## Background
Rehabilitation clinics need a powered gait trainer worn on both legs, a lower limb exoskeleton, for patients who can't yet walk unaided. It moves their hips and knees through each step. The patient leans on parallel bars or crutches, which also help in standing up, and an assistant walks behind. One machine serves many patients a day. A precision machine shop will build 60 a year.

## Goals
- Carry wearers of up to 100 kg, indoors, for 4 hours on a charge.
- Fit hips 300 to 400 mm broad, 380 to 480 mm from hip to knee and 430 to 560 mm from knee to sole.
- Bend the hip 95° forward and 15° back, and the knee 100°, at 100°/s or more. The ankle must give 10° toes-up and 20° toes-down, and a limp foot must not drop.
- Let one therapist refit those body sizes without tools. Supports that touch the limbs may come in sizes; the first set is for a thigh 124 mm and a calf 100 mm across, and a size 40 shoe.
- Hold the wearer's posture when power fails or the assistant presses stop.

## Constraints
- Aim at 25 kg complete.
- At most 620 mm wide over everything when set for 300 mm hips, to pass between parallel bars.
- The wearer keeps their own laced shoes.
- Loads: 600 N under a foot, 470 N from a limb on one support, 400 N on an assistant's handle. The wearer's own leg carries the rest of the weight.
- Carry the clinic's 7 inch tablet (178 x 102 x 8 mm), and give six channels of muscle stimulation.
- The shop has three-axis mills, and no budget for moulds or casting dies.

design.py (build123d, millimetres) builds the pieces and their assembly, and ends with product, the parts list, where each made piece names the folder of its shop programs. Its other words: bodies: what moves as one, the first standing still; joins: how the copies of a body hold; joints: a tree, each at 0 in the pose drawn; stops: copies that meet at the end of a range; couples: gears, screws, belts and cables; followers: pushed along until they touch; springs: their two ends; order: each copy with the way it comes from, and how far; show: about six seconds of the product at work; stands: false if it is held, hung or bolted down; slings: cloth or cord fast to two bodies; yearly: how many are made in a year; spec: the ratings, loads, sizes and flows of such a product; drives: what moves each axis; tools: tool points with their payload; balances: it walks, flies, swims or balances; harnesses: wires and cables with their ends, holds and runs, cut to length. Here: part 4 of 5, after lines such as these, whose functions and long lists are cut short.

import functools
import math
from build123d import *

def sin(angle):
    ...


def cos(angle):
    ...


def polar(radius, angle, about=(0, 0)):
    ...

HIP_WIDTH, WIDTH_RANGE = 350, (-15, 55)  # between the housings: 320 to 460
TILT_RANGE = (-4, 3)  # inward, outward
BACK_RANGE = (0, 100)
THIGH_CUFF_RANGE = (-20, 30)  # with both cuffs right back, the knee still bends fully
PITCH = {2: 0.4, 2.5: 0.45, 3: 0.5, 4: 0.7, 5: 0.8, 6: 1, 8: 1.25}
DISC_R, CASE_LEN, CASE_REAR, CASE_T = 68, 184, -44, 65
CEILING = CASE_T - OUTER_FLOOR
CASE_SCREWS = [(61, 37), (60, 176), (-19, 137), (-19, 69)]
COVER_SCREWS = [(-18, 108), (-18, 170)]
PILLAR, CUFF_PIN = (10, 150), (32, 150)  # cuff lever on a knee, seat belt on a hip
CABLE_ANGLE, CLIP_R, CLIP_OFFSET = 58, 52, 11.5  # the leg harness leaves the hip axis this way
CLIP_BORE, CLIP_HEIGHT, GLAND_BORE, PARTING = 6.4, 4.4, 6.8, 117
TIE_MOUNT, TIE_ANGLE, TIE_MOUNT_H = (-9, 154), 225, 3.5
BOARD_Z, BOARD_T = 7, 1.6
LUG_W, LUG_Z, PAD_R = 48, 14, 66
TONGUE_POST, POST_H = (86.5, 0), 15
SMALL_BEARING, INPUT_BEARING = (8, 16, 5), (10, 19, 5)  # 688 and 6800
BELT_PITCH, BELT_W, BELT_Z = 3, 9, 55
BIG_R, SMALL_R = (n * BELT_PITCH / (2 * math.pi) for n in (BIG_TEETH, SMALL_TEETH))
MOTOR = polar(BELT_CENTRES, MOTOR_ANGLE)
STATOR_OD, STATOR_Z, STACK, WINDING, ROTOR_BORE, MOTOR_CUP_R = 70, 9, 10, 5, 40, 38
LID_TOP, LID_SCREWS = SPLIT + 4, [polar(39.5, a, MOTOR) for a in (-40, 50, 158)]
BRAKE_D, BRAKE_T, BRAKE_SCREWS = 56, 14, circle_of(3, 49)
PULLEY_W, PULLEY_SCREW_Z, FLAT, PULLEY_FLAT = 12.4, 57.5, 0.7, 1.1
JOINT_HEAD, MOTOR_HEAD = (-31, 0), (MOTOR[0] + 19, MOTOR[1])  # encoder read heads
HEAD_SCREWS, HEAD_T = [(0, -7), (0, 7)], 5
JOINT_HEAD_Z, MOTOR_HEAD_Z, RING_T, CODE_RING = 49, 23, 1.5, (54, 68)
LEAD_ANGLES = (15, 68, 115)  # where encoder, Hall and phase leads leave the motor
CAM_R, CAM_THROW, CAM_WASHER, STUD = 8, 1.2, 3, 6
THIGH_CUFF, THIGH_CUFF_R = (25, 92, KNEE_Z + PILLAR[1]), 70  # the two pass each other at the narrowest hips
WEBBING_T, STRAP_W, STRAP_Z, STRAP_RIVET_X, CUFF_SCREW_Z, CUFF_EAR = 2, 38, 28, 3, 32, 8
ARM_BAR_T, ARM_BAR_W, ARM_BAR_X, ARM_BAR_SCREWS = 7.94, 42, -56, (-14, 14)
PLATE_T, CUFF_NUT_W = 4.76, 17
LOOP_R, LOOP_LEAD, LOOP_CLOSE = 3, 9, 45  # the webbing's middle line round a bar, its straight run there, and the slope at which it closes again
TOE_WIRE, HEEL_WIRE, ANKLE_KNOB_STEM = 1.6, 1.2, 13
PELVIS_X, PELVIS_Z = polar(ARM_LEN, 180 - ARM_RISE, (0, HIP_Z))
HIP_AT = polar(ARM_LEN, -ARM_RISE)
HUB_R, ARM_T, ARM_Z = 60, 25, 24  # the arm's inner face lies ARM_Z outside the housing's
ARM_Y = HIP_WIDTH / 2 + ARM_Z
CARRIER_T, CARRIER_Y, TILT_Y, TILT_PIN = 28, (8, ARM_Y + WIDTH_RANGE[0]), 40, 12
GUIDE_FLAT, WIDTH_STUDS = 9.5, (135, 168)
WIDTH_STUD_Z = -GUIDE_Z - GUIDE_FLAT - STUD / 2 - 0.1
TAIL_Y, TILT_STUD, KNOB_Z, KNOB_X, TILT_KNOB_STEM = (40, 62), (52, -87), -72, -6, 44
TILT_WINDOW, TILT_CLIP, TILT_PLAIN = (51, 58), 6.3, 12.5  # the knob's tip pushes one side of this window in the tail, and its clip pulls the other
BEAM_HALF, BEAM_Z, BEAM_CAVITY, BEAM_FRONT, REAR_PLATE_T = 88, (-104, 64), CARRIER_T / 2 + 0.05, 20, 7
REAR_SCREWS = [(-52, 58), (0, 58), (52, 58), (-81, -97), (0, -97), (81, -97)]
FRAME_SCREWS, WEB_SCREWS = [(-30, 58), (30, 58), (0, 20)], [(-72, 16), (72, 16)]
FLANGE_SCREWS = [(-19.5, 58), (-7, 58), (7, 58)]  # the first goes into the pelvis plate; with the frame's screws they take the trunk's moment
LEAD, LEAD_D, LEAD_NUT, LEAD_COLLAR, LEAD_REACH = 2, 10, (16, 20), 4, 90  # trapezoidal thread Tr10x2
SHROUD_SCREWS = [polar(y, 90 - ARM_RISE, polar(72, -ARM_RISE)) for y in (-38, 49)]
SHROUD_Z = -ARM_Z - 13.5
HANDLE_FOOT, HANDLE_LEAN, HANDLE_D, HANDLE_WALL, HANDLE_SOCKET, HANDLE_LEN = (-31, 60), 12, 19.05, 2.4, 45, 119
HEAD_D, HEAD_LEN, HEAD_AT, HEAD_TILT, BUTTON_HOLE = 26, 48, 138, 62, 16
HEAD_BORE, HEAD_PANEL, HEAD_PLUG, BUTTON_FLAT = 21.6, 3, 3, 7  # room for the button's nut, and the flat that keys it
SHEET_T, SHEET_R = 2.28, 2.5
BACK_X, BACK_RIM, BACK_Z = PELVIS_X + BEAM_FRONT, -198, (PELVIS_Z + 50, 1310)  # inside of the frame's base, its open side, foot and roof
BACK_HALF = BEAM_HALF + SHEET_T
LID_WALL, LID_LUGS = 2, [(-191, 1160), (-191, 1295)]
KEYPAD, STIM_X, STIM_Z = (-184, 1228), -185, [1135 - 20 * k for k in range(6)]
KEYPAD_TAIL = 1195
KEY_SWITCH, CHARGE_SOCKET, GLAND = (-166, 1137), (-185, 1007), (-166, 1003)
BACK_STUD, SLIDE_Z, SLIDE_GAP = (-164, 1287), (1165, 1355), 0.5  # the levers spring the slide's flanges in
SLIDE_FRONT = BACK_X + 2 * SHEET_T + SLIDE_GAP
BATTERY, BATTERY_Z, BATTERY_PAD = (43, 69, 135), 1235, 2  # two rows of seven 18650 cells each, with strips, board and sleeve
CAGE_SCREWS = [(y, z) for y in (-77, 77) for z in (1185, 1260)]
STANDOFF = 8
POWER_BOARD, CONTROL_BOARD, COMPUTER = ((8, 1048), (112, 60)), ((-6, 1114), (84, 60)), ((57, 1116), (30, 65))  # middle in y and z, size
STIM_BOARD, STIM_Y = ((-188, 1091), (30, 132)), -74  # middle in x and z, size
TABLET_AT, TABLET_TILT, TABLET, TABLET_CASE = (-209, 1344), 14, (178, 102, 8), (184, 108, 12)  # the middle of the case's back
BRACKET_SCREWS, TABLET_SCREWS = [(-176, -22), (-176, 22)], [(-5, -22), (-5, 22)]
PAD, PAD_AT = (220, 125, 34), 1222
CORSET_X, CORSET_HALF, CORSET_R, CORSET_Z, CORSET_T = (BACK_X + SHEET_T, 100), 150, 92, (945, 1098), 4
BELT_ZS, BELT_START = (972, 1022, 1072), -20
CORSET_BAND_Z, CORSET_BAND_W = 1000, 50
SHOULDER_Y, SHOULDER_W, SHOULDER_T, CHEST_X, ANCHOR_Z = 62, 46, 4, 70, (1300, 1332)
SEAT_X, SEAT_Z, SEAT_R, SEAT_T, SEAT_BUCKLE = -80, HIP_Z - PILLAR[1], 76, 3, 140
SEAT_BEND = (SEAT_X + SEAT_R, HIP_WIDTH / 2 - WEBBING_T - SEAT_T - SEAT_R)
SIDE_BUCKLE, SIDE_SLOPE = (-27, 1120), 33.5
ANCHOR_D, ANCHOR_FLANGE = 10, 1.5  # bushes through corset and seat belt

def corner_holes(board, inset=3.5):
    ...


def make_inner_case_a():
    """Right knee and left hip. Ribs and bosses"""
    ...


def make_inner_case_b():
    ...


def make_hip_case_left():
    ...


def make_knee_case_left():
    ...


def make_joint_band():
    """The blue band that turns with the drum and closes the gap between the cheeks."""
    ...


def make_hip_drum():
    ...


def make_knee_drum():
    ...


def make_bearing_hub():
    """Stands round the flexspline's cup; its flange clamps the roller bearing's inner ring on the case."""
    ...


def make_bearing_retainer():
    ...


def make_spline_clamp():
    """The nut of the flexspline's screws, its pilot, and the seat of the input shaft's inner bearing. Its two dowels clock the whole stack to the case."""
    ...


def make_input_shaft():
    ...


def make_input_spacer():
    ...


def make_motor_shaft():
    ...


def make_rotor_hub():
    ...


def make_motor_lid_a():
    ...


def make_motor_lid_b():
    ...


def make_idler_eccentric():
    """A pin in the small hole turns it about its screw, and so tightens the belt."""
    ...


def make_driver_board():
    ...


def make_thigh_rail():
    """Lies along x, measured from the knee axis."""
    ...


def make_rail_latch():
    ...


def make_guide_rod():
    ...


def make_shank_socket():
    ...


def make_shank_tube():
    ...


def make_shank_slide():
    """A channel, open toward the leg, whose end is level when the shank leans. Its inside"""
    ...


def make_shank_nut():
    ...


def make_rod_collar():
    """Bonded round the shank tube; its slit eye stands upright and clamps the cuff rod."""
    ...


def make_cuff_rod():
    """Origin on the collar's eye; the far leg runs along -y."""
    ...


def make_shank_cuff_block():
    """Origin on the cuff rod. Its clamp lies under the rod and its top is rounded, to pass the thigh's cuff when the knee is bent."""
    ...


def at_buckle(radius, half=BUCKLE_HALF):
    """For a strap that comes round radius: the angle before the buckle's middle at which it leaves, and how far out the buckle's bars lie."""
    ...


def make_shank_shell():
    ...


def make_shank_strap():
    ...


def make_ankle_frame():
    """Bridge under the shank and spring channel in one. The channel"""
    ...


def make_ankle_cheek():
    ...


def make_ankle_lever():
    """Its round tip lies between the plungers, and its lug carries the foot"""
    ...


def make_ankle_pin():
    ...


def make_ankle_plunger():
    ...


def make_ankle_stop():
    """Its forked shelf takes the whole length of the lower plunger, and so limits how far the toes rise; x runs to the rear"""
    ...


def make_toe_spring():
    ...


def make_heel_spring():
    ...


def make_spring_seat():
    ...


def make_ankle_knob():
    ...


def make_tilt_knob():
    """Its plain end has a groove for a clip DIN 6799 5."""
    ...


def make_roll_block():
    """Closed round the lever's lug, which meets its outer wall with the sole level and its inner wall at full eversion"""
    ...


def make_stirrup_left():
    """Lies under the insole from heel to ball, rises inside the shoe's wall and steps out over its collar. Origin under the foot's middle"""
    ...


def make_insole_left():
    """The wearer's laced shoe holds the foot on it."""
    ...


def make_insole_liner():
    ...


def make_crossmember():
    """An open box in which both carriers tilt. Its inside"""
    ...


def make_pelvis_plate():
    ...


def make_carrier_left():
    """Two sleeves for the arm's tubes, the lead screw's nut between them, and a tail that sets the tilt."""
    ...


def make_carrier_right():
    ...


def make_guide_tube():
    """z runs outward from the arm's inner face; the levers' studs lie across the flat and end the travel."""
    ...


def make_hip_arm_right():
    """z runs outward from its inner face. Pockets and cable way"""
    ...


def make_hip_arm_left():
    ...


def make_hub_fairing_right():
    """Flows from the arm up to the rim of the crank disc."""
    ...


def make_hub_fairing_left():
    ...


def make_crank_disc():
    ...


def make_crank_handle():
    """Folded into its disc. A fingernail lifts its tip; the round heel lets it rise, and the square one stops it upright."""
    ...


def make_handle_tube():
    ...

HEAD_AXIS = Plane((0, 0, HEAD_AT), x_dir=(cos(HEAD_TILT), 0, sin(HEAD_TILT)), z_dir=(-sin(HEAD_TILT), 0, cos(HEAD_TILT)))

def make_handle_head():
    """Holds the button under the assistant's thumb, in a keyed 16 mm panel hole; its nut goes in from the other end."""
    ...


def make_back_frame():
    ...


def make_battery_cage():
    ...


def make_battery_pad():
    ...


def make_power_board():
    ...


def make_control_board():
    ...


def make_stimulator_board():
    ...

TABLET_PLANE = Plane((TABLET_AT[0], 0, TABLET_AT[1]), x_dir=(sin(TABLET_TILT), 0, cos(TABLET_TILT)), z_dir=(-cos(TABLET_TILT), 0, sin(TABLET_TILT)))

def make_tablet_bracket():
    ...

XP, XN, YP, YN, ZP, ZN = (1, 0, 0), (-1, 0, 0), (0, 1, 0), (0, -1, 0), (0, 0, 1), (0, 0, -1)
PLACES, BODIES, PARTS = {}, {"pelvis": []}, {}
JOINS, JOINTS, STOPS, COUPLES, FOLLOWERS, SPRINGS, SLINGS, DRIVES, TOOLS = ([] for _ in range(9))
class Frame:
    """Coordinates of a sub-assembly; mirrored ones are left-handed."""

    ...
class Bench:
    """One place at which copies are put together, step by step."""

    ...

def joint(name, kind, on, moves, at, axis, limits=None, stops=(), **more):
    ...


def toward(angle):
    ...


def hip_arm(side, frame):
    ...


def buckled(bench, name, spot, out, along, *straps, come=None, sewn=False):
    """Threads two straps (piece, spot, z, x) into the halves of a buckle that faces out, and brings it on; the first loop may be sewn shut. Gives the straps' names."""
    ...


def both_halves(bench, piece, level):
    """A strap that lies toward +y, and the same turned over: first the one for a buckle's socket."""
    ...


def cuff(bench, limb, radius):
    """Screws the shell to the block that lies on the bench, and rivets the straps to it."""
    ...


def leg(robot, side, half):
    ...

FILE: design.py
def dress_leg(robot, side, half):
    """Covers, button and thigh cuff go on when the harnesses lie."""
    for kind, body in (("hip", " upper thigh"), ("knee", " lower thigh")):
        bench = robot.on(side + body, PARTS[f"{side} {kind}", "frame"])
        cover = Bench(bench.frame, bench.body)
        cover.screws("Insert M3", COVER_SCREWS, CEILING, join=(cover.put(f"Drive cover {bench.frame.hand}"), "press"))
        bench.fit(f"{side} {kind} cover", cover, (-40, 0, 0))
        bench.screws("Sunk screw M3x6", COVER_SCREWS, CASE_T)
    arm = robot.on(side + " arm", PARTS[side, "arm frame"])
    button, handle = "Stop button" if side == "right" else "Step button", arm.on(frame=PARTS[side, "handle frame"])
    head = handle.on(frame=handle.frame.inner(*[tuple(v) for v in (HEAD_AXIS.origin, HEAD_AXIS.x_dir, HEAD_AXIS.y_dir, HEAD_AXIS.z_dir)]))
    PARTS[side, "button"] = head.put(button, (0, 0, HEAD_LEN / 2))
    head.put("Panel nut M16", (0, 0, HEAD_LEN / 2 - HEAD_PANEL), z=ZN)
    head.put("End plug", (0, 0, HEAD_PLUG - HEAD_LEN / 2), z=ZN, join=(PARTS[side, "head"], "press"))
    shroud = PARTS[side, "shroud"] = arm.put(f"Cable shroud {side}", come=ZN)
    arm.screws("Cap screw M3x10", SHROUD_SCREWS, -3, ZN)
    arm.put("Side pad", (*HIP_AT, SHROUD_Z), z=ZN, join=(shroud, "glue"))  # self-adhesive hook and loop

    aside = Bench(half.inner(THIGH_CUFF), side + " thigh cuff")
    aside.put("Thigh cuff block")
    cuff(aside, "Thigh", THIGH_CUFF_R)
    bar = aside.on(frame=half).put("Thigh cuff arm", (0, HIP_WIDTH / 2, THIGH_CUFF[2]), z=(0, 0, half.way(*YP)[1]), come=XN, travel=150)
    aside.put("Sunk screw M6x16", *[(ARM_BAR_X - ARM_BAR_T - THIGH_CUFF[0], y, 0) for y in ARM_BAR_SCREWS], z=XN)
    nut = aside.on(bench.body, bench.frame).put("Cuff nut", (0, PILLAR[1], -ARM_BAR_T), z=ZN, come=XP, travel=150)
    bench.fit(aside.body, aside, (0, 0, -11), (-200, 0, 0))
    stud = bench.lever(78, (*PILLAR, CASE_T), ZP, YP)[0]  # cut off flush with the nut
    joint(side + " thigh cuff depth", "slide", bench.body, aside.body, bench.frame.point(*PILLAR), XP, THIGH_CUFF_RANGE, [(PARTS[side + " knee", "pin"], bar), (stud, bar)], holds_by=[nut, bar])


def pelvis(robot):
    middle = robot.on(frame=Frame((PELVIS_X, 0, PELVIS_Z)))
    beam = middle.put("Crossmember")
    middle.put("Dowel 12x40", *[(BEAM_FRONT, y, 0) for y in (-TILT_Y, TILT_Y)], z=XN, join=(beam, "press"))
    frames = {side: half.inner((PELVIS_X, 0, PELVIS_Z)) for side, half in HALVES.items()}
    for side, frame in frames.items():
        aside = Bench(frame, side + " carrier")
        PARTS[side, "carrier"] = aside.put(f"Carrier {side}")
        PARTS[side, "lead nut"] = aside.put("Lead nut", (0, CARRIER_Y[1] - LEAD_NUT[1], 0), z=YP)
        aside.put("Set screw M4x5", (LEAD_NUT[0] / 2 + 5, CARRIER_Y[1] - LEAD_NUT[1] / 2, 0), z=XP)
        middle.fit(aside.body, aside, (-50, 0, 0))
        setter = robot.on(side + " tilt knob", frame)
        PARTS[side, "tilt knob"] = setter.put("Tilt knob", (KNOB_X, TILT_WINDOW[0] + TILT_KNOB_STEM, KNOB_Z), z=YP, travel=50)
        setter.put("Knob clip", (KNOB_X, TILT_WINDOW[0] + TILT_CLIP, KNOB_Z), z=YN, x=XP, come=XN, travel=30)
    plate, outside = middle.put("Pelvis plate", come=XN), -BEAM_CAVITY - REAR_PLATE_T
    middle.put("Sunk screw M5x16", *[(outside, y, z) for y, z in REAR_SCREWS], z=XN)
    for side, frame in frames.items():
        bench, carrier, sign = robot.on(frame=frame), PARTS[side, "carrier"], frame.way(*YP)[1]
        stud, washer, _ = bench.on(side + " carrier").lever(20, (outside, *TILT_STUD), XN, ZP)
        turns = [((TILT_WINDOW[0] - TILT_Y) * (1 / cos(a) - 1) - KNOB_Z * sin(a) / cos(a)) * 360 / PITCH[8] for a in TILT_RANGE]
        joint(side + " tilt knob", "screw", "pelvis", side + " tilt knob", frame.point(KNOB_X, BEAM_HALF, KNOB_Z), frame.way(*YP), turns, pitch=PITCH[8])
        joint(side + " hip tilt", "hinge", "pelvis", side + " carrier", frame.point(0, TILT_Y, 0), (sign, 0, 0), TILT_RANGE, [(stud, plate)] * 2, holds_by=[washer, plate])
        FOLLOWERS.append({"joint": side + " hip tilt", "between": [carrier, PARTS[side, "tilt knob"]], "toward": 1})  # the clip draws it after the knob
        arm_frame = frame.inner((0, ARM_Y, 0), XP, ZP, YP)
        bench.fit(side + " hip arm", hip_arm(side, arm_frame), (0, 180, 0))
        stud = [bench.on(side + " carrier").lever(25, (-CARRIER_T / 2, y, WIDTH_STUD_Z), XN, (0, -cos(30), sin(30)))[0] for y in WIDTH_STUDS][0]
        joint(side + " hip width", "slide", side + " carrier", side + " arm", arm_frame.point(0, 0, 0), frame.way(*YP), WIDTH_RANGE, [(PARTS[side, "arm"], carrier), (stud, PARTS[side, "guide"])])
        joint(side + " crank", "hinge", side + " arm", side + " crank", arm_frame.point(0, 0, ARM_T), frame.way(*YN), [w * 360 / LEAD for w in WIDTH_RANGE])
        COUPLES.append({"follows": side + " hip width", "drive": side + " crank", "ratio": LEAD / 360, "between": [PARTS[side, "lead nut"], PARTS[side, "lead screw"]], "unit": True})

def back_unit():
    bench, front = Bench(Frame(), "pelvis"), BACK_X + SHEET_T
    frame = bench.put("Back frame")
    pressed, level = (frame, "press"), front - STANDOFF
    board_holes = corner_holes(POWER_BOARD) + corner_holes(CONTROL_BOARD)
    bench.put("Standoff M3", *[(front, *p) for p in CAGE_SCREWS + board_holes], z=XN, come=XP, join=pressed)
    bench.put("Standoff M2.5", *[(front, *p) for p in corner_holes(COMPUTER)], z=XN, come=XP, join=pressed)
    bench.screws("Clinch nut M4", BRACKET_SCREWS, BACK_Z[1], ZN, join=pressed, path=[[0, 0, -5], [-40, 0, 0]])
    for side, half in HALVES.items():
        flange, from_inside = bench.on(frame=half), [half.way(0, -24, 0), [-70, 0, 0]]
        flange.put("Clinch nut M6", (BACK_STUD[0], BEAM_HALF, BACK_STUD[1]), z=YN, join=pressed, path=from_inside)
        PARTS[side, "gland"] = flange.put("Gland", (GLAND[0], BACK_HALF, GLAND[1]), z=YP, x=ZP)
        flange.put("Gland nut", (GLAND[0], BEAM_HALF, GLAND[1]), z=YN, x=ZP, path=from_inside)
    for piece, size, (x, z) in (("Key switch", 12, KEY_SWITCH), ("Charge socket", 16, CHARGE_SOCKET)):
        bench.put(piece, (x, -BACK_HALF, z), z=YN)
        bench.put(f"Panel nut M{size}", (x, -BEAM_HALF, z), z=YP, x=ZP, path=from_inside)
    bench.put("Keypad", (KEYPAD[0], -BACK_HALF, KEYPAD[1]), z=YN, join=(frame, "glue"))
    sockets = []
    for colour, z in zip(SOCKET_COLOURS, STIM_Z):
        sockets.append(bench.put(f"Socket {colour}", (STIM_X, -BACK_HALF, z), z=YN))
        bench.put("Panel nut M12", (STIM_X, -BEAM_HALF, z), z=YP, path=from_inside)
    for piece, ((y, z), _) in (("Power board", POWER_BOARD), ("Control board", CONTROL_BOARD), ("Computer", COMPUTER)):
        bench.put(piece, (level, y, z), z=XN, x=YN)
    bench.put("Button screw M3x8", *[(level - BOARD_T, *p) for p in board_holes], z=XN)
    bench.put("Button screw M2.5x6", *[(level - BOARD_T, *p) for p in corner_holes(COMPUTER)], z=XN)
    board = bench.put("Stimulator board", (STIM_BOARD[0][0], STIM_Y, STIM_BOARD[0][1]), z=YP, x=XN, come=XN)
    JOINS.extend([board, socket, "solder"] for socket in sockets)
    bench.put("Battery pad", come=XN, join=(frame, "glue"))
    for y in (-BATTERY[1] / 2, BATTERY[1] / 2):
        bench.put("Battery", (BACK_X - BATTERY_PAD - BATTERY[0] / 2 + 0.5, y, BATTERY_Z), come=XN)
    bench.put("Battery cage", come=XN)
    bench.put("Cap screw M3x10", *[(level - 3, *p) for p in CAGE_SCREWS], z=XN)
    bench.put("Tablet bracket")
    bench.screws("Button screw M4x10", BRACKET_SCREWS, BACK_Z[1] + SHEET_T + PLATE_T)
    return bench


def dress_back(robot):
    lid = Bench(Frame(), "pelvis")
    shell = lid.put("Back lid")
    for way in (YP, YN):
        lid.put("Insert M3", *[(x, way[1] * BEAM_HALF, z) for x, z in LID_LUGS], z=way, join=(shell, "press"))
    robot.fit("back lid", lid, (-60, 0, 0))
    for way in (YP, YN):
        robot.put("Button screw M3x8", *[(x, way[1] * BACK_HALF, z) for x, z in LID_LUGS], z=way)
    screen = robot.on(frame=Frame(*[tuple(v) for v in (TABLET_PLANE.origin, TABLET_PLANE.x_dir, TABLET_PLANE.y_dir, TABLET_PLANE.z_dir)]))
    case = screen.put("Tablet case")
    screen.screws("Sunk screw M4x8", TABLET_SCREWS, TABLET_CASE[2] - TABLET[2])
    screen.put("Tablet", (0, 0, TABLET_CASE[2] - TABLET[2]), join=(case, "glue"))  # removable mounting tape

    rest = Bench(Frame(), "back slide")
    slide = rest.put("Back slide")
    straps = [rest.put("Shoulder strap", (0, y, 0), come=XP) for y in (SHOULDER_Y, -SHOULDER_Y)]
    for piece, level in (("Strap washer", SHOULDER_T), ("Rivet 4x7.3", SHOULDER_T + 1)):
        rest.put(piece, *[(SLIDE_FRONT + level, y, ANCHOR_Z[1]) for y in (SHOULDER_Y, -SHOULDER_Y)], z=XP)
    foam = rest.put("Back pad", (SLIDE_FRONT, 0, PAD_AT), z=XP, x=ZP, come=ZN, travel=150, join=(slide, "glue"))  # self-adhesive hook and loop
    rest.put("Back pad cover", (SLIDE_FRONT, 0, PAD_AT), z=XP, x=ZP, join=(foam, "glue"), path=[[40, 0, 0], [0, 0, -150]])
    robot.fit("back rest", rest, (80, 0, 0))
    for way in (YP, YN):
        stud, washer, _ = robot.lever(12, (BACK_STUD[0], way[1] * (BACK_HALF + SLIDE_GAP + SHEET_T), BACK_STUD[1]), way, ZP)
    joint("back height", "slide", "pelvis", rest.body, (SLIDE_FRONT, 0, BACK_STUD[1]), ZP, BACK_RANGE, [(stud, slide)] * 2, holds_by=[washer, slide])

    corset = robot.put("Corset", come=XP, travel=300)
    for piece, level in (("Corset bush", CORSET_T), ("Button screw M5x16", CORSET_T + ANCHOR_FLANGE)):
        robot.put(piece, *[(CORSET_X[0] + level, y, PELVIS_Z + z) for y, z in FRAME_SCREWS[:2]], z=XP)
    robot.put("Lumbar pad", join=(corset, "glue"), path=[[30, 0, 0], [0, 0, -200]])  # self-adhesive hook and loop
    robot.put("Belly pad", join=(corset, "sew"), come=ZN, travel=170)
    for row, z in enumerate(BELT_ZS, 1):
        belts = buckled(robot, f"waist belt {row}", (CORSET_X[1] + WEBBING_T / 2 + LOOP_R, 0, z), XP, YP, *both_halves(robot, "Waist belt", z))
        JOINS.extend([belt, corset, "sew"] for belt in belts)
    for (side, half), strap in zip(HALVES.items(), straps):
        bench, up = robot.on(frame=half), half.way(*YP)[1]
        bench.put("Corset band", (0, 0, CORSET_BAND_Z), z=(0, 0, up), x=XP, come=YP, travel=10, join=(corset, "sew"))
        bench.put("Belt keeper", (*polar(CORSET_R, 45, (CORSET_X[1] - CORSET_R, CORSET_HALF - CORSET_R)), BELT_ZS[-1]), z=toward(45), join=(corset, "sew"))
        ends = [bench.put(f"Side anchor {side}", come=YP, join=(corset, "sew")), bench.put(f"Side strap {side}", come=(1, 1, 0))]
        middle, across = (SIDE_BUCKLE[0], CORSET_HALF + 1.5 * WEBBING_T + LOOP_R, SIDE_BUCKLE[1]), Vector(-sin(SIDE_SLOPE), 0, cos(SIDE_SLOPE)) * up
        tabs = buckled(bench, side + " side buckle", middle, YP, (cos(SIDE_SLOPE), 0, sin(SIDE_SLOPE)), *[("Side tab", middle, tuple(across * way), YP) for way in (1, -1)])
        JOINS.extend([*pair, "sew"] for pair in (*zip(tabs, ends), (strap, ends[1])))
        SLINGS.append([strap, rest.body, "pelvis"])

    tabs = []
    for side, half in HALVES.items():
        thigh, level = robot.on(side + " upper thigh", PARTS[side + " hip", "frame"]), ((0, 0, SEAT_Z), (0, 0, half.way(*YP)[1]), XP)
        middle = polar(at_buckle(SEAT_R + SEAT_T + WEBBING_T / 2)[1], SEAT_BUCKLE, SEAT_BEND)
        tabs += buckled(thigh.on(frame=half), side + " seat buckle", (*middle, SEAT_Z), toward(SEAT_BUCKLE), toward(SEAT_BUCKLE + 90), ("Seat anchor", *level), ("Seat tab", *level), come=XN, sewn=True)[1:]
        thigh.put("Seat belt bush", (*PILLAR, -WEBBING_T), z=ZN)
        thigh.put("Button screw M6x45", (*PILLAR, -WEBBING_T - ANCHOR_FLANGE), z=ZN)
    seat_belt = robot.on("left upper thigh").put("Seat belt", come=XP, travel=200)
    JOINS.extend([seat_belt, tab, "sew"] for tab in tabs)
    SLINGS.append([seat_belt, "left upper thigh", "right upper thigh"])


HALVES = {"left": Frame(), "right": Frame(y=YN)}
SOCKET_COLOURS = ("red", "white", "yellow", "green", "blue", "grey")
ROBOT = Bench(Frame(), "pelvis")
pelvis(ROBOT)
ROBOT.fit("back unit", back_unit(), (0, 0, 120))
ROBOT.put("Button screw M5x12", (BACK_X + SHEET_T, FRAME_SCREWS[2][0], PELVIS_Z + FRAME_SCREWS[2][1]), z=XP)
ROBOT.put("Button screw M5x8", *[(BACK_X + SHEET_T, y, PELVIS_Z + z) for y, z in WEB_SCREWS], z=XP)
for side, half in HALVES.items():
    ROBOT.on(frame=half).put("Button screw M6x12", *[(PELVIS_X + x, BACK_HALF, PELVIS_Z + z) for x, z in FLANGE_SCREWS], z=YP, travel=30)
    leg(ROBOT, side, half)
for side, half in HALVES.items():
    dress_leg(ROBOT, side, half)
dress_back(ROBOT)


# ======================================================================== wiring
# Supply: two 25.55 V packs in parallel, 25 A fuse each. The key switches the logic rail +24V (2.5 A fuse), from which each driver board makes its 5 V, and the power board that of the other boards in the back.
# The stop button's two contacts in series pass +24V on as SAFE. SAFE alone holds a 35 A relay for each leg, lets the bridges switch, and feeds all four brakes.
# Each drive has its own driver board, and its own 15 A fuse and pair of wires for the 10.8 A of its rating. CAN is a twisted pair, with 120 ohm at each knee.
# The charger, 29.4 V and 7 A, comes in by an 8 A fuse and a diode; a relay then cuts +24V. The tablet has its own cell and a radio link, and so no lead.

PAIR, SIGNAL = ("red", "black"), ("red", "black", "yellow", "green", "blue", "white", "orange", "violet")
DRIVE_AMPS, HCS = 10.8, {"amps": 11}  # the Mini-Fit housings have Plus HCS contacts


def header(board, reference, **more):
    return {"board": board, "ref": reference, **more}


def leads(copy, frame, at, out, row, by="lead"):
    return {"on": copy, "by": by, "at": frame.point(*at), "out": frame.way(*out), "row": frame.way(*row)}


def hold(frame, at, along, **how):
    return {**how, "at": frame.point(*at), "along": frame.way(*along)}


def led(frame, *points):
    return [frame.point(*p) for p in points]


def link(name, after, start, end, run, nets, size, colours=SIGNAL, amps=0.1, cover=None, **holds):
    """A harness of two ends, wired pin to pin."""
    via = ["a", *run, "b"]
    return {"name": name, "after": after, "ends": {"a": start, "b": end}, "holds": holds, "runs": [{"via": via, "cover": cover} if cover else via],
            "wires": [[net, f"a.{pin}", f"b.{pin}", f"{size} {colour}", amps] for pin, (net, colour) in enumerate(zip(nets.split(), colours), 1)]}


def bus(*feeds):
    """Wires and CAN pair of a leg; a feed is the net of one drive, with its two pins at the first end and at the second."""
    wires = [[net, f"a.{pin}", f"b.{pin}", "AWG26 PTFE flex " + colour, amps * len(feeds)] for net, pin, colour, amps in (("+24V", 3, "orange", 0.1), ("SAFE", 7, "violet", 0.35))]
    for (net, starts, ends), colours in zip(feeds, (PAIR, ("brown", "blue"))):
        wires += [[name, f"a.{a}", f"b.{b}", "AWG16 PTFE flex " + colour, DRIVE_AMPS] for name, a, b, colour in zip((net, "GND"), starts, ends, colours)]
    cores = [["CANH", "4", "4", "yellow", 0.05], ["CANL", "8", "8", "green", 0.05]]
    return {"wires": wires, "cables": [{"kind": "2x0.14 PTFE twisted pair robot cable", "d": 2.2, "from": "a", "to": "b", "cores": cores}]}


def drive_leads(name):
    """The small headers lie at the front of a case A and at the rear of a case B."""
    frame, board, stator, case = (PARTS[name, key] for key in ("frame", "board", "stator", "outer case"))
    crossing, top, (head, hall, phases) = frame.hand == "B", STATOR_Z + STACK + WINDING, LEAD_ANGLES
    return [
        link(name + " phases", board, leads(stator, frame, (*polar(31.5, phases, MOTOR), top), ZP, toward(phases + 90)), header(board, "J3", fitted_in_place=True, **HCS),
             [65, *led(frame, (-2, 143, 40), (1, 160, 40))], "U V W", "AWG16 PTFE", ("yellow", "green", "blue"), 10),
        link(name + " Hall sensors", board, leads(stator, frame, (*polar(31.5, hall, MOTOR), top), ZP, toward(hall + 90)), header(board, "J4", fitted_in_place=True),
             [90, *led(frame, (24, 143, 38), (21, 155, 26), (8, 159, 22), (-10, 153, 25))] if crossing else [50, *led(frame, (28, 143, 39), (36, 149, 31))],
             "+5V GND HALL_U HALL_V HALL_W NTC", "AWG28 PTFE"),
        link(name + " motor encoder", board, leads(PARTS[name, "motor head"], frame, (MOTOR_HEAD[0] + 6, MOTOR_HEAD[1] + 7, top + 2.3), toward(head), YP), header(board, "J5"),
             [125, *led(frame, (47, 122, 40), (45, 142, 34), (25, 158, 31), (-8, 160, 29))] if crossing else [75, *led(frame, (48, 122, 40), (47, 143, 35))],
             "+5V GND ENC_A ENC_B ENC_Z", "AWG28 PTFE"),
        link(name + " joint encoder", f"@{name} outer case", leads(PARTS[name, "joint head"], frame, (JOINT_HEAD[0], 10, JOINT_HEAD_Z + 4), YP, XP), header(board, "J6"),
             [50, "notch", 80, "post", *([45] if crossing else [90, *led(frame, (-18, 156, 35), (10, 162, 33))])], "+5V GND SSI_CLOCK SSI_DATA", "AWG28 PTFE", cover="twisted",
             notch=hold(frame, (-29.5, 60, JOINT_HEAD_Z + 4.9), YP, by="glue", on=case), post=hold(frame, (CASE_SCREWS[2][0] - 6.2, CASE_SCREWS[2][1], 40), YP, by="tape", on=case)),
        link(name + " brake", board, leads(PARTS[name, "brake"], frame, (*polar(BRAKE_D / 2, 50, MOTOR), LID_TOP + 9), toward(50), toward(140)), header(board, "J7"),
             [100, *led(frame, (32, 146, 43), (12, 161, 45), (-10, 163, 38))] if crossing else [70, *led(frame, (40, 150, 43), (35, 168, 32))],
             "VBRAKE BRAKE", "AWG26 PTFE", amps=0.35, cover="twisted")]


def parting(side, way, mate):
    """One half of the plug pair at which a leg comes off; it lies in a notch of the shroud."""
    at = (PARTING, CLIP_OFFSET, LUG_Z - POST_H - CLIP_HEIGHT)
    return leads(PARTS[side, "shroud"], PARTS[side, "tongue frame"], at, way, YP, "Mini-Fit 2x4") | HCS | {"mates": f"{side} {mate}", "after": PARTS[side, "shroud"]}


def arm_harness(side):
    """Hangs in a loop for the hip's width, and sends the button's wires up the handle's tube."""
    half, arm, tongue, handle = HALVES[side], *[PARTS[side, key + " frame"] for key in ("arm", "tongue", "handle")]
    plug, contacts, nets, amps = ("J7", "J6", {1: "STEP", 3: "GND"}, 0.05) if side == "left" else ("J8", "J5", {1: "+24V", 2: "STOP_LINK", 3: "STOP_LINK", 4: "SAFE"}, 1.5)
    button = leads(PARTS[side, "button"], handle, tuple(HEAD_AXIS.offset(HEAD_LEN / 2 - 16).origin), tuple(-HEAD_AXIS.z_dir), YP, "solder")
    cores = bus((side.upper() + "_HIP>VMOT", (1, 2), (1, 2)), (side.upper() + "_KNEE>ONWARD", (6, 5), (6, 5)))
    cores["wires"] += [[net, f"contacts.{pin}", f"button.{k}", "AWG26 PTFE black", amps] for k, (pin, net) in enumerate(nets.items(), 1)]
    return {"name": side + " arm", "after": f"@{side} knee drive", **cores,
            "ends": {"a": header("Power board-1", plug, fitted_in_place=True, **HCS), "contacts": header("Power board-1", contacts, fitted_in_place=True),
                     "b": parting(side, XP, "leg.a"), "button": button | {"fitted_in_place": True}},
            "holds": {"gland": hold(half, (GLAND[0], BACK_HALF + 5, GLAND[1]), YP, by=PARTS[side, "gland"]),
                      "fork": hold(tongue, (PARTING + 19, CLIP_OFFSET, LUG_Z - POST_H - CLIP_HEIGHT), XN), "groove": hold(arm, (0, -14.5, 5.4), XN, by="glue", on=PARTS[side, "arm"])},
            "runs": [{"via": ["a", 105, *led(half, (-196, 42, 1010), (-174, 62, 1002)), "gland", 165, *led(half, (-148, 132, 990), (-146, 150, 955)), "fork", 8, "b"], "cover": "sleeve"},
                     ["contacts", 90, *led(half, (-186, 56, 1024), (-172, 66, 1008)), "gland"],
                     {"via": ["fork", 80, *led(tongue, (131, 10, 4), (136, 8, 17)), *led(arm, (28, -18, 4)), "groove",
                              310, *led(arm, (-24, -22, 7), (-33, -33, 10), (-46, -18, 12)), *led(handle, (0, 0, -56), (0, 0, 0), (0, 0, HANDLE_LEN)), "button"], "cover": "twisted"}]}


def leg_harness(side):
    """Crosses the hip axis under the shroud."""
    hip, later = PARTS[side + " hip", "frame"], {"after": f"@{side} knee drive"}
    return {"name": side + " leg", "after": PARTS[side + " hip", "board"], **bus(("VMOT", (1, 2), (1, 2)), ("ONWARD", (6, 5), (6, 5))),
            "ends": {"a": parting(side, XN, "arm.b"), "b": header(PARTS[side + " hip", "board"], "J1" if hip.hand == "A" else "J2", **HCS)},
            "holds": {"arm": hold(PARTS[side, "tongue frame"], (TONGUE_POST[0], CLIP_OFFSET, LUG_Z - POST_H - CLIP_HEIGHT), XN, by=PARTS[side, "arm clip"], **later),
                      "thigh": hold(hip, (*polar(CLIP_R, CABLE_ANGLE), -CLIP_HEIGHT), toward(CABLE_ANGLE), by=PARTS[side, "thigh clip"], **later),
                      "wall": hold(hip, (*polar(MOTOR_CUP_R + 3.3, -51, MOTOR), 23), ZP, by="tape", on=PARTS[side + " hip", "inner case"])},
            "runs": [{"via": ["a", 19.5, "arm", 140, *led(hip, (0, 0, -5.5)), "thigh", 45, "wall", 145, *led(hip, (47, 96, 44), (43, 140, 46), (31, 166, 48)), "b"], "cover": "sleeve"}]}


def thigh_harness(side):
    """Its slack lies in a U under the hip's cover, and is drawn out as the thigh is made longer. It crosses the gap in a flat bend"""
    hip, knee = (PARTS[f"{side} {kind}", "frame"] for kind in ("hip", "knee"))
    ties = {kind: hold(frame, (*TIE_MOUNT, CEILING - TIE_MOUNT_H - CLIP_BORE / 2), toward(TIE_ANGLE), tie=PARTS[f"{side} {kind}", "tie mount"]) for kind, frame in (("hip", hip), ("knee", knee))}
    slack = led(hip, (-29, 141, 52), (-33, 120, 47), (-35, 102, 32), (-35, 120, 16), (-34.5, CASE_LEN, 16)) + led(knee, (-34, CASE_LEN, 26), (-34, 158, 33), (-24, 146, 48))
    return {"name": side + " thigh", "after": f"@{side} knee drive",
            "ends": {end: header(PARTS[f"{side} {kind}", "board"], "J2" if frame.hand == "A" else "J1", **HCS) for end, kind, frame in (("a", "hip", hip), ("b", "knee", knee))},
            "holds": ties, "runs": [{"via": ["a", 42, "hip", 300, *slack, "knee", 42, "b"], "cover": "sleeve"}], **bus(("ONWARD>VMOT", (6, 5), (1, 2)))}


def back_leads():
    robot, power, control, after = Frame(), "Power board-1", "Control board-1", "Battery cage-1"
    packs = [link(f"battery {n}", after, leads(f"Battery-{n}", robot, (BACK_X - 26, side * BATTERY[1] / 3, BATTERY_Z - BATTERY[2] / 2), ZN, YP), header(power, reference, keyed="label"),
                  [120, [-200, side * 10 + 6, 1105]], "GND " + net, "AWG14 silicone", PAIR[::-1], 2 * DRIVE_AMPS + 1) for n, side, reference, net in ((1, -1, "J2", "PACK_B"), (2, 1, "J1", "PACK_A"))]
    return packs + [
        link("charger", after, leads("Charge socket-1", robot, (CHARGE_SOCKET[0], 12 - BACK_HALF, CHARGE_SOCKET[1]), YP, XP, "solder"), header(power, "J3"),
             [80, [-194, -58, 1036]], "CHARGE GND", "AWG18 silicone", amps=7),
        link("key", after, leads("Key switch-1", robot, (KEY_SWITCH[0], 20 - BACK_HALF, KEY_SWITCH[1]), YP, XP, "solder"), header(power, "J4"),
             [95, [-172, -56, 1112], [-184, -38, 1082]], "KEY +24V", "AWG22 silicone", ("red", "orange"), 2, "twisted"),
        link("control", after, header(power, "J9"), header(control, "J1"), [55, [-186, 30, 1083]], "+5V GND CANH CANL ENABLE STEP PACK_VOLTS SAFE_VOLTS", "AWG26 silicone", amps=0.8),
        link("keypad", after, leads("Keypad-1", robot, (KEYPAD[0], -BACK_HALF, KEYPAD_TAIL), YP, XP), header(control, "J2"),
             [100, [-182, -77, 1178], [-180, -60, 1155]], "GND KEY_1 KEY_2 KEY_3 LAMP_1 LAMP_2", "AWG28 PTFE", SIGNAL[1:]),
        link("computer", after, leads("Computer-1", robot, (BACK_X + SHEET_T - STANDOFF - BOARD_T - 4.2, COMPUTER[0][0], COMPUTER[0][1] - 21.75), XN, YN, "JST GH 4"), header(control, "J3"),
             [55, [-180, 44, 1104]], "+5V GND PC_TX PC_RX", "AWG26 silicone", amps=0.5),
        link("stimulator", after, header(control, "J4"), header("Stimulator board-1", "J1"), [55, [-190, -46, 1124]], "+5V GND STIM_IN STIM_OUT", "AWG26 silicone", amps=0.2)]


HARNESSES = back_leads()
for side in HALVES:
    HARNESSES += [*drive_leads(side + " hip"), *drive_leads(side + " knee"), leg_harness(side), arm_harness(side), thigh_harness(side)]


# ======================================================================== parts list

ANODISED, PAINTED, CLOTH = "#232427 anodised", "#26272a paint", "#222225 fabric"
REDUCER = "strain wave reducer, high-torque cup component set 25, 100 to 1, 87 N m"  # in the envelope of the plain set of 67 N m
ROLLER_BEARING = "crossed roller bearing 70 x 100 x 13, split outer ring, 27.7 kN"
TORQUE_MOTOR = "frameless torque motor 70 x 10, bore 40, 0.75 N m, 24 V 275 W, Hall sensors"
BRAKE = "thin spring-applied brake 1.3 N m, 24 V 7 W, bore 8, 56 x 14"
LEAD_SET = "lead screw Tr10x2 left-hand, machined end, with round bronze nut"
BUCKLE = "side-release buckle for 38 mm webbing, adjusting at both ends"
CAM_LEVER = "cam clamping lever M6 with stud and thrust washer"


def made(folder, material, finish, **more):
    return {"folder": folder, "material": material, "finish": finish, **more}


def unit(name, material, finish, grams, **more):
    return {"bought": name, "material": material, "finish": finish, "grams": grams, **more}


def thread(male, size, start, end, pitch=None, at=(0, 0)):
    return [{"male": male, "d": size, "pitch": pitch or PITCH[size], "from": [*at, start], "to": [*at, end]}]


def side_thread(start, end):
    level = PULLEY_SCREW_Z - BELT_Z
    return [{"male": False, "d": 3, "pitch": PITCH[3], "from": [start, 0, level], "to": [end, 0, level]}]


PIECES = {
    "Crossmember": made("crossmember", "aluminium 6061-T6", ANODISED),
    "Carrier left": made("carrier_left", "aluminium 6061-T6", ANODISED),
    "Tilt knob": made("tilt_knob", "free-cutting steel 11SMnPb30", "blackened steel", threads=thread(True, 8, -2.5, TILT_PLAIN - TILT_KNOB_STEM)),
    "Carrier right": made("carrier_right", "aluminium 6061-T6", ANODISED),
    "Pelvis plate": made("pelvis_plate", "aluminium 6061-T6", ANODISED),
    "Hip arm left": made("hip_arm_left", "aluminium 7075-T6", ANODISED),
    "Guide tube": made("guide_tube", "aluminium 7075-T6", ANODISED),
    "Crank disc": made("crank_disc", "aluminium 6061-T6", ANODISED),
    "Crank handle": made("crank_handle", "aluminium 6061-T6", ANODISED),
    "Handle tube": made("handle_tube", "aluminium 6061-T6", ANODISED),
    "Handle head": made("handle_head", "PA12", PAINTED),
    "Hub fairing left": made("hub_fairing_left", "PA12", PAINTED),
    "Hip arm right": made("hip_arm_right", "aluminium 7075-T6", ANODISED),
    "Hub fairing right": made("hub_fairing_right", "PA12", PAINTED),
    "Back frame": made("back_frame", "aluminium 5052-H32", ANODISED),
    "Power board": made("power_board", "FR4", "green"),
    "Control board": made("control_board", "FR4", "green"),
    "Stimulator board": made("stimulator_board", "FR4", "green"),
    "Battery pad": made("battery_pad", "foam", "#28282b foam"),
    "Battery cage": made("battery_cage", "PA12", "grey plastic"),
    "Tablet bracket": made("tablet_bracket", "aluminium 5052-H32", ANODISED),
    "Inner case A": made("inner_case_a", "aluminium 7075-T6", ANODISED),
    "Motor shaft": made("motor_shaft", "alloy steel 42CrMo4", "steel"),
    "Rotor hub": made("rotor_hub", "aluminium 7075-T6", "aluminium"),
    "Motor lid A": made("motor_lid_a", "aluminium 7075-T6", "aluminium"),
    "Hip drum": made("hip_drum", "aluminium 7075-T6", ANODISED),
    "Input shaft": made("input_shaft", "alloy steel 42CrMo4", "steel"),
    "Input spacer": made("input_spacer", "stainless steel 303", "stainless steel"),
    "Spline clamp": made("spline_clamp", "alloy steel 42CrMo4", "steel"),
    "Bearing hub": made("bearing_hub", "aluminium 7075-T6", "aluminium"),
    "Bearing retainer": made("bearing_retainer", "aluminium 7075-T6", "aluminium"),
    "Joint band": made("joint_band", "PA12", "#1f86b4 paint"),
    "Idler eccentric": made("idler_eccentric", "stainless steel 303", "stainless steel"),
    "Driver board": made("driver_board", "FR4", "green"),
    "Hip case left": made("hip_case_left", "aluminium 7075-T6", ANODISED),
    "Inner case B": made("inner_case_b", "aluminium 7075-T6", ANODISED),
    "Guide rod": made("guide_rod", "aluminium 7075-T6", ANODISED),
    "Motor lid B": made("motor_lid_b", "aluminium 7075-T6", "aluminium"),
    "Knee drum": made("knee_drum", "aluminium 7075-T6", ANODISED),
    "Knee case left": made("knee_case_left", "aluminium 7075-T6", ANODISED),
    "Thigh rail": made("thigh_rail", "aluminium 7075-T6", ANODISED),
    "Rail latch": made("rail_latch", "aluminium 7075-T6", ANODISED),
    "Shank socket": made("shank_socket", "aluminium 7075-T6", ANODISED),
    "Shank tube": made("shank_tube", "aluminium 6061-T6", ANODISED),
    "Rod collar": made("rod_collar", "aluminium 6061-T6", ANODISED),
    "Shank slide": made("shank_slide", "aluminium 7075-T6", ANODISED),
    "Ankle frame": made("ankle_frame", "aluminium 7075-T6", ANODISED),
    "Ankle cheek": made("ankle_cheek", "aluminium 7075-T6", ANODISED),
    "Ankle stop": made("ankle_stop", "alloy steel 42CrMo4", "blackened steel"),
    "Ankle lever": made("ankle_lever", "aluminium 7075-T6", ANODISED),
    "Ankle plunger": made("ankle_plunger", "phosphor bronze", "bronze"),
    "Toe spring": made("toe_spring", "spring steel", "steel"),
    "Heel spring": made("heel_spring", "spring steel", "steel"),
    "Spring seat": made("spring_seat", "stainless steel 303", "stainless steel"),
    "Ankle pin": made("ankle_pin", "stainless steel 303", "stainless steel"),
    "Ankle knob": made("ankle_knob", "free-cutting steel 11SMnPb30", "blackened steel", threads=thread(True, 8, -2.5, -ANKLE_KNOB_STEM)),
    "Stirrup left": made("stirrup_left", "stainless steel 420", "blackened steel"),
    "Insole left": made("insole_left", "aluminium 7075-T6", "aluminium"),
    "Insole liner": made("insole_liner", "foam", "#28282b foam"),
    "Roll block": made("roll_block", "aluminium 7075-T6", ANODISED),
    "Shank nut": made("shank_nut", "aluminium 7075-T6", "aluminium"),
    "Cuff rod": made("cuff_rod", "aluminium 6061-T6", ANODISED),
    "Shank cuff block": made("shank_cuff_block", "aluminium 6061-T6", ANODISED),
    "Shank shell": made("shank_shell", "aluminium 7075-T6", ANODISED),
    "Shank strap": made("shank_strap", "fabric", CLOTH),
    "Shank liner": made("shank_liner", "foam", "#28282b foam"),
    "Shank pad": made("shank_pad", "foam", "#28282b foam"),
    "Hip case right": made("hip_case_right", "aluminium 7075-T6", ANODISED),
    "Knee case right": made("knee_case_right", "aluminium 7075-T6", ANODISED),
    "Stirrup right": made("stirrup_right", "stainless steel 420", "blackened steel"),
    "Insole right": made("insole_right", "aluminium 7075-T6", "aluminium"),
    "Drive cover A": made("drive_cover_a", "PA12", PAINTED),
    "Drive cover B": made("drive_cover_b", "PA12", PAINTED),
    "Cable shroud left": made("cable_shroud_left", "PA12", PAINTED),
    "Side pad": made("side_pad", "foam", "#28282b foam"),
    "Thigh cuff block": made("thigh_cuff_block", "aluminium 6061-T6", ANODISED),
    "Thigh shell": made("thigh_shell", "aluminium 7075-T6", ANODISED),
    "Thigh strap": made("thigh_strap", "fabric", CLOTH),
    "Thigh liner": made("thigh_liner", "foam", "#28282b foam"),
    "Thigh pad": made("thigh_pad", "foam", "#28282b foam"),
    "Thigh cuff arm": made("thigh_cuff_arm", "aluminium 5052-H32", ANODISED),
    "Cuff nut": made("cuff_nut", "stainless steel 304", "stainless steel"),
    "Cable shroud right": made("cable_shroud_right", "PA12", PAINTED),
    "Back lid": made("back_lid", "PA12", PAINTED),
    "Tablet case": made("tablet_case", "PA12", PAINTED),
    "Back slide": made("back_slide", "aluminium 5052-H32", ANODISED),
    "Shoulder strap": made("shoulder_strap", "fabric", CLOTH),
    "Back pad": made("back_pad", "foam", "#28282b foam"),
    "Back pad cover": made("back_pad_cover", "fabric", CLOTH),
    "Corset": made("corset", "fabric", CLOTH),
    "Corset band": made("corset_band", "fabric", CLOTH),
    "Corset bush": made("corset_bush", "stainless steel 303", "stainless steel"),
    "Lumbar pad": made("lumbar_pad", "foam", "#28282b foam"),
    "Belly pad": made("belly_pad", "fabric", CLOTH),
    "Waist belt": made("waist_belt", "fabric", CLOTH),
    "Side strap left": made("side_strap_left", "fabric", CLOTH),
    "Side strap right": made("side_strap_right", "fabric", CLOTH),
    "Side anchor left": made("side_anchor_left", "fabric", CLOTH),
    "Side anchor right": made("side_anchor_right", "fabric", CLOTH),
    "Side tab": made("side_tab", "fabric", CLOTH),
    "Seat anchor": made("seat_anchor", "fabric", CLOTH),
    "Seat tab": made("seat_tab", "fabric", CLOTH),
    "Seat belt": made("seat_belt", "fabric", CLOTH),
    "Seat belt bush": made("seat_belt_bush", "stainless steel 303", "stainless steel"),
    "Battery": unit("lithium-ion battery pack 7s2p, 25.55 V 5.7 Ah, 30 A, with protection board and thermistor", "18650 cells in shrink sleeve", "blue plastic", 700),
    "Bearing 6800 inner": {"bought": "BEARING 6800"},
    "Bearing 6800 outer": {"bought": "BEARING 6800"},
    "Bearing 688 inner": {"bought": "BEARING 688"},
    "Bearing 688 outer": {"bought": "BEARING 688"},
    "Belt": unit("timing belt HTD 3M in high-power compound (CXP), 9 wide, endless, 312 long, 104 teeth, working pull 170 N", "rubber", "black rubber", 6, flexible=True),
    "Belt keeper": unit("sew-on keeper for 38 mm webbing", "acetal", "black plastic", 4),
    "Brake body": unit(BRAKE, "mild steel S235", "zinc steel", 185),
    "Brake disc": unit(BRAKE, "steel hub, disc with linings", "black linings", 14),
    "Buckle plug": unit(BUCKLE, "acetal", "black plastic", 7),
    "Buckle socket": unit(BUCKLE, "acetal", "black plastic", 10),
    "Cable clip": unit("nylon P-clip for 6.4 mm cable", "PA6", "black plastic", 1),
    "Cam handle": unit(CAM_LEVER, "aluminium", "#202124 paint", 16),
    "Cam stud 12": unit(CAM_LEVER, "stainless steel", "stainless steel", 11, threads=thread(True, STUD, 0, -12)),
    "Cam stud 16": unit(CAM_LEVER, "stainless steel", "stainless steel", 12, threads=thread(True, STUD, 0, -16)),
    "Cam stud 20": unit(CAM_LEVER, "stainless steel", "stainless steel", 13, threads=thread(True, STUD, 0, -20)),
    "Cam stud 25": unit(CAM_LEVER, "stainless steel", "stainless steel", 14, threads=thread(True, STUD, 0, -25)),
    "Cam stud 30": unit(CAM_LEVER, "stainless steel", "stainless steel", 15, threads=thread(True, STUD, 0, -30)),
    "Cam stud 78": unit(CAM_LEVER, "stainless steel", "stainless steel", 25, threads=thread(True, STUD, -53, -78)),
    "Cam washer": unit(CAM_LEVER, "stainless steel", "stainless steel", 4),
    "Charge socket": unit("circular panel socket GX16, 2 pins, 125 V 7 A", "zinc", "nickel", 12, threads=thread(True, 16, 0, -8, 1)),
    "Circular spline": unit(REDUCER, "cast iron", "grey steel", 210),
    "Clinch nut M4": {"bought": "CLINCH M4"},
    "Clinch nut M6": {"bought": "CLINCH M6"},
    "Clip post": unit("hexagon standoff M4 x 15, male and female", "brass", "nickel", 5, threads=thread(True, 4, 0, -8) + thread(False, 4, POST_H, POST_H - 8)),
    "Computer": unit("single-board computer 65 x 30 with Wi-Fi and Bluetooth, 5 V 2 W", "FR4", "green", 11),
    "Crank ring": {"bought": "ORING 4x1.2"},
    "End plug": unit("round ribbed end plug for 26 mm tube", "polyethylene", "black plastic", 2),
    "Flanged bush 12": unit("flanged composite bush 12 x 14 x 9, flange 20", "steel, bronze and PTFE", "bronze", 4),
    "Flanged bush 8": unit("flanged composite bush 8 x 10 x 7.5", "steel, bronze and PTFE", "bronze", 2),
    "Flexspline": unit(REDUCER, "alloy steel", "bright steel", 84),
    "Friction shim": unit("diamond friction shim for strain wave set 25, 0.15 thick", "steel, nickel and diamond", "grey steel", 1),
    "Gear pulley": unit("timing pulley HTD 3M, 40 teeth, 9 mm belt, D-bore 10, one flange, recessed", "aluminium 6061", "aluminium", 24, threads=side_thread(INPUT_BEARING[0] / 2 - PULLEY_FLAT, BIG_R - 1.7)),
    "Gland": unit("cable gland M12x1.5 for 4 to 7 mm", "brass", "nickel", 14, threads=thread(True, 12, 0, -8, 1.5)),
    "Gland nut": unit("gland lock nut M12x1.5", "brass", "nickel", 2, threads=thread(False, 12, 0, 3, 1.5)),
    "Grip": unit("ribbed handle grip 19 x 100, open ends", "rubber", "#2b2d33 rubber", 42),
    "Guide bush": unit("wrapped plain bush 10 x 12 x 15, PTFE-lined", "steel, bronze and PTFE", "bronze", 4),
    "Idler bearing": unit("thin section ball bearing 6701 ZZ, 12 x 18 x 4", "bearing steel", "ground steel", 3),
    "Idler post": unit("round spacer M3 x 15, plain, outside 8", "brass", "nickel", 5),
    "Idler washer": unit("large washer ISO 7093 M3", "steel", "zinc steel", 0.3),
    "Input shim": unit("precision shim rings 13.6 x 15.8 for a bearing's outer ring, stacked to about 0.6", "spring steel", "steel", 0.2),
    "Insert M3": {"bought": "INSERT M3x4"},
    "Joint encoder ring": unit("absolute magnetic code ring 54 x 68, axial", "stainless steel with bonded ferrite", "dark grey steel", 11),
    "Joint read head": unit("absolute magnetic encoder read head, 14 bit SSI, 5 V, gap 0.1 to 0.9", "aluminium, potted", "blue plastic", 4, threads=[t for p in HEAD_SCREWS for t in thread(False, 2.5, HEAD_T, 0, at=p)]),
    "Key": unit("parallel key DIN 6885 A 4 x 4 x 12", "steel C45", "steel", 1.4),
    "Key switch": unit("key switch M12x1, on and off, 30 V 4 A", "zinc", "nickel", 18, threads=thread(True, 12, 0, -12, 1)),
    "Keypad": unit("self-adhesive membrane keypad, 3 keys and 2 lamps, with tail", "PET", "#2a8cc4 plastic", 4),
    "Knob clip": {"bought": "DIN6799 5"},
    "Lead nut": unit(LEAD_SET, "bronze", "bronze", 22),
    "Lead screw": unit(LEAD_SET, "stainless steel", "stainless steel", 68),
    "Lip seal": unit("rotary lip seal 80 x 88 x 3", "rubber NBR", "black rubber", 4),
    "Motor encoder ring": unit("magnetic pole ring 28 x 38, axial, 50 poles", "stainless steel with bonded ferrite", "dark grey steel", 4),
    "Motor pulley": unit("timing pulley HTD 3M, 25 teeth, 9 mm belt, D-bore 8", "aluminium 6061", "aluminium", 12, threads=side_thread(SMALL_BEARING[0] / 2 - PULLEY_FLAT, SMALL_R - 1.7)),
    "Motor read head": unit("incremental magnetic encoder read head, 2000 counts, 5 V", "aluminium, potted", "blue plastic", 4, threads=[t for p in HEAD_SCREWS for t in thread(False, 2.5, HEAD_T, 0, at=p)]),
    "Panel nut M12": unit("panel nut M12x1", "brass", "nickel", 1, threads=thread(False, 12, 0, 2, 1)),
    "Panel nut M16": unit("panel nut M16x1", "brass", "nickel", 1.4, threads=thread(False, 16, 0, 2, 1)),
    "Pin clip": {"bought": "DIN6799 8"},
    "Rivet 4x7.3": {"bought": "RIVET 4x7.3"},
    "Roller bearing inner": unit(ROLLER_BEARING, "bearing steel", "ground steel", 150),
    "Roller bearing outer": unit(ROLLER_BEARING, "bearing steel", "ground steel", 200),
    "Rotor": unit(TORQUE_MOTOR, "steel ring with neodymium magnets", "nickel", 72),
    "Socket blue": unit("touch-proof 2-pole electrode socket M12x1 with board pins, blue", "PBT with brass contacts", "blue plastic", 4, threads=thread(True, 12, 0, -10, 1)),
    "Socket green": unit("touch-proof 2-pole electrode socket M12x1 with board pins, green", "PBT with brass contacts", "green plastic", 4, threads=thread(True, 12, 0, -10, 1)),
    "Socket grey": unit("touch-proof 2-pole electrode socket M12x1 with board pins, grey", "PBT with brass contacts", "grey plastic", 4, threads=thread(True, 12, 0, -10, 1)),
    "Socket red": unit("touch-proof 2-pole electrode socket M12x1 with board pins, red", "PBT with brass contacts", "red plastic", 4, threads=thread(True, 12, 0, -10, 1)),
    "Socket white": unit("touch-proof 2-pole electrode socket M12x1 with board pins, white", "PBT with brass contacts", "white plastic", 4, threads=thread(True, 12, 0, -10, 1)),
    "Socket yellow": unit("touch-proof 2-pole electrode socket M12x1 with board pins, yellow", "PBT with brass contacts", "yellow plastic", 4, threads=thread(True, 12, 0, -10, 1)),
    "Standoff M2.5": {"bought": "STANDOFF M2.5x8"},
    "Standoff M3": {"bought": "STANDOFF M3x8"},
    "Stator": unit(TORQUE_MOTOR, "laminated silicon steel and copper", "copper", 195),
    "Step button": unit("push button M16x1 with key flat, momentary, 1 NO, 24 V 1 A, short body, solder lugs", "plastic", "black plastic", 10, threads=thread(True, BUTTON_HOLE, 0, -10, 1)),
    "Stop button": unit("emergency stop button M16x1 with key flat, latching, 2 NC, 30 V 2 A, short body, solder lugs", "plastic", "red plastic", 12, threads=thread(True, BUTTON_HOLE, 0, -10, 1)),
    "Stop pin": unit("hardened dowel pin 8 m6 x 28, steel, ISO 8734", "hardened steel", "ground steel", 11),
    "Strap rivet": unit("flat-head semi-tubular rivet 5, head 12, for a grip of 4.7", "steel", "zinc steel", 1.5, set=True),
    "Strap washer": unit("large washer ISO 7093 M4", "steel", "blackened steel", 0.8),
    "Tablet": unit("tablet computer 7 inch with its own cell", "glass and plastic", "#17181b plastic", 260),
    "Tie mount": unit("self-adhesive cable tie mount 12 x 12", "PA6", "black plastic", 0.3),
    "Wave generator": unit(REDUCER, "bearing steel", "bright steel", 126),
    "Wave washer": unit("wave spring washer for a 16 mm bearing, 1.3 high, 20 N at 0.6", "spring steel", "steel", 0.1),
    "Button screw M2.5x6": {"bought": "ISO7380 M2.5x6"},
    "Button screw M2.5x3": {"bought": "ISO7380 M2.5x3", "finish": "zinc steel"},
    "Button screw M3x30": {"bought": "ISO7380 M3x30"},
    "Button screw M3x8": {"bought": "ISO7380 M3x8"},
    "Button screw M4x10": {"bought": "ISO7380 M4x10"},
    "Button screw M4x6": {"bought": "ISO7380 M4x6"},
    "Button screw M4x8": {"bought": "ISO7380 M4x8"},
    "Button screw M5x10": {"bought": "ISO7380 M5x10"},
    "Button screw M5x12": {"bought": "ISO7380 M5x12"},
    "Button screw M5x16": {"bought": "ISO7380 M5x16"},
    "Button screw M5x3": {"bought": "ISO7380 M5x3", "finish": "zinc steel"},
    "Button screw M5x6": {"bought": "ISO7380 M5x6"},
    "Button screw M5x8": {"bought": "ISO7380 M5x8", "finish": "zinc steel"},
    "Button screw M6x12": {"bought": "ISO7380 M6x12"},
    "Button screw M6x16": {"bought": "ISO7380 M6x16"},
    "Button screw M6x45": {"bought": "ISO7380 M6x45"},
    "Cap screw M2.5x16": {"bought": "ISO4762 M2.5x16"},
    "Cap screw M3x10": {"bought": "ISO4762 M3x10"},
    "Cap screw M3x8": {"bought": "ISO4762 M3x8"},
    "Cap screw M4x16": {"bought": "ISO4762 M4x16"},
    "Cap screw M4x35": {"bought": "ISO4762 M4x35"},
    "Dowel 12x40": {"bought": "ISO2338 12x40"},
    "Dowel 3x16": {"bought": "ISO2338 3x16"},
    "Dowel 3x28": {"bought": "ISO2338 3x28"},
    "Dowel 3x8": {"bought": "ISO2338 3x8"},
    "Dowel 4x12": {"bought": "ISO2338 4x12"},
    "Dowel 4x40": {"bought": "ISO2338 4x40"},
    "Dowel 6x16": {"bought": "ISO2338 6x16"},
    "Dowel 8x40": {"bought": "ISO2338 8x40"},
    "Set screw M3x3": {"bought": "ISO4026 M3x3"},
    "Set screw M3x6": {"bought": "ISO4026 M3x6"},
    "Set screw M4x5": {"bought": "ISO4026 M4x5"},
    "Set screw M5x20": {"bought": "ISO4026 M5x20"},
    "Set screw M6x8": {"bought": "ISO4026 M6x8"},
    "Set screw M8x10": {"bought": "ISO4026 M8x10"},
    "Sunk screw M2.5x10": {"bought": "ISO10642 M2.5x10"},
    "Sunk screw M2.5x16": {"bought": "ISO10642 M2.5x16"},
    "Sunk screw M3x10": {"bought": "ISO10642 M3x10"},
    "Sunk screw M3x6": {"bought": "ISO10642 M3x6"},
    "Sunk screw M4x20": {"bought": "ISO10642 M4x20"},
    "Sunk screw M4x8": {"bought": "ISO10642 M4x8"},
    "Sunk screw M5x16": {"bought": "ISO10642 M5x16"},
    "Sunk screw M5x25": {"bought": "ISO10642 M5x25"},
    "Sunk screw M6x16": {"bought": "ISO10642 M6x16"},
    "Sunk screw M6x20": {"bought": "ISO10642 M6x20"},
    "Sunk screw M6x25": {"bought": "ISO10642 M6x25"},
    "Sunk screw M8x20": {"bought": "ISO10642 M8x20"},
}


def copies(name, piece):
    return [place * piece for place in PLACES[name]]


def stride(swing, stance):
    phases = [(35, 70, 5, 0, 4, 0.7), (32, 8, 0, -12, 4, 0.6), (20, 4, -10, -18, 12, 0.3)]
    return [{"move": {f"{swing} hip": hip, f"{swing} knee": knee, f"{swing} ankle": toes, f"{stance} hip": other_hip, f"{stance} knee": other_knee, f"{stance} ankle": min(other_knee - other_hip, 14)}, "seconds": seconds}
            for hip, knee, toes, other_hip, other_knee, seconds in phases]


def both_legs(hip, knee, seconds):
    return {"move": {f"{side} {name}": angle for side in HALVES for name, angle in (("hip", hip), ("knee", knee), ("ankle", knee - hip))}, "seconds": seconds}


if __name__ == "__main__":
    assembly = Compound(children=[
        *copies("Crossmember", make_crossmember()),  # Crossmember
        *copies("Carrier left", make_carrier_left()),  # Carrier left
        *copies("Tilt knob", make_tilt_knob()),  # Tilt knob
        *copies("Carrier right", make_carrier_right()),  # Carrier right
        *copies("Pelvis plate", make_pelvis_plate()),  # Pelvis plate
        *copies("Hip arm left", make_hip_arm_left()),  # Hip arm left
        *copies("Guide tube", make_guide_tube()),  # Guide tube

        *copies("Crank disc", make_crank_disc()),  # Crank disc
        *copies("Crank handle", make_crank_handle()),  # Crank handle
        *copies("Handle tube", make_handle_tube()),  # Handle tube
        *copies("Handle head", make_handle_head()),  # Handle head
        *copies("Hub fairing left", make_hub_fairing_left()),  # Hub fairing left
        *copies("Hip arm right", make_hip_arm_right()),  # Hip arm right
        *copies("Hub fairing right", make_hub_fairing_right()),  # Hub fairing right
        *copies("Back frame", make_back_frame()),  # Back frame
        *copies("Power board", make_power_board()),  # Power board
        *copies("Control board", make_control_board()),  # Control board
        *copies("Stimulator board", make_stimulator_board()),  # Stimulator board
        *copies("Battery pad", make_battery_pad()),  # Battery pad
        *copies("Battery cage", make_battery_cage()),  # Battery cage
        *copies("Tablet bracket", make_tablet_bracket()),  # Tablet bracket
        *copies("Inner case A", make_inner_case_a()),  # Inner case A
        *copies("Motor shaft", make_motor_shaft()),  # Motor shaft
        *copies("Rotor hub", make_rotor_hub()),  # Rotor hub
        *copies("Motor lid A", make_motor_lid_a()),  # Motor lid A
        *copies("Hip drum", make_hip_drum()),  # Hip drum
        *copies("Input shaft", make_input_shaft()),  # Input shaft
        *copies("Input spacer", make_input_spacer()),  # Input spacer
        *copies("Spline clamp", make_spline_clamp()),  # Spline clamp
        *copies("Bearing hub", make_bearing_hub()),  # Bearing hub
        *copies("Bearing retainer", make_bearing_retainer()),  # Bearing retainer
        *copies("Joint band", make_joint_band()),  # Joint band
        *copies("Idler eccentric", make_idler_eccentric()),  # Idler eccentric
        *copies("Driver board", make_driver_board()),  # Driver board
        *copies("Hip case left", make_hip_case_left()),  # Hip case left
        *copies("Inner case B", make_inner_case_b()),  # Inner case B
        *copies("Guide rod", make_guide_rod()),  # Guide rod
        *copies("Motor lid B", make_motor_lid_b()),  # Motor lid B
        *copies("Knee drum", make_knee_drum()),  # Knee drum
        *copies("Knee case left", make_knee_case_left()),  # Knee case left
        *copies("Thigh rail", make_thigh_rail()),  # Thigh rail
        *copies("Rail latch", make_rail_latch()),  # Rail latch
        *copies("Shank socket", make_shank_socket()),  # Shank socket
        *copies("Shank tube", make_shank_tube()),  # Shank tube
        *copies("Rod collar", make_rod_collar()),  # Rod collar
        *copies("Shank slide", make_shank_slide()),  # Shank slide
        *copies("Ankle frame", make_ankle_frame()),  # Ankle frame
        *copies("Ankle cheek", make_ankle_cheek()),  # Ankle cheek
        *copies("Ankle stop", make_ankle_stop()),  # Ankle stop
        *copies("Ankle lever", make_ankle_lever()),  # Ankle lever
        *copies("Ankle plunger", make_ankle_plunger()),  # Ankle plunger
        *copies("Toe spring", make_toe_spring()),  # Toe spring
        *copies("Heel spring", make_heel_spring()),  # Heel spring
        *copies("Spring seat", make_spring_seat()),  # Spring seat
        *copies("Ankle pin", make_ankle_pin()),  # Ankle pin
        *copies("Ankle knob", make_ankle_knob()),  # Ankle knob
        *copies("Stirrup left", make_stirrup_left()),  # Stirrup left
        *copies("Insole left", make_insole_left()),  # Insole left
        *copies("Insole liner", make_insole_liner()),  # Insole liner
        *copies("Roll block", make_roll_block()),  # Roll block
        *copies("Shank nut", make_shank_nut()),  # Shank nut
        *copies("Cuff rod", make_cuff_rod()),  # Cuff rod
        *copies("Shank cuff block", make_shank_cuff_block()),  # Shank cuff block
        *copies("Shank shell", make_shank_shell()),  # Shank shell
        *copies("Shank strap", make_shank_strap()),  # Shank strap
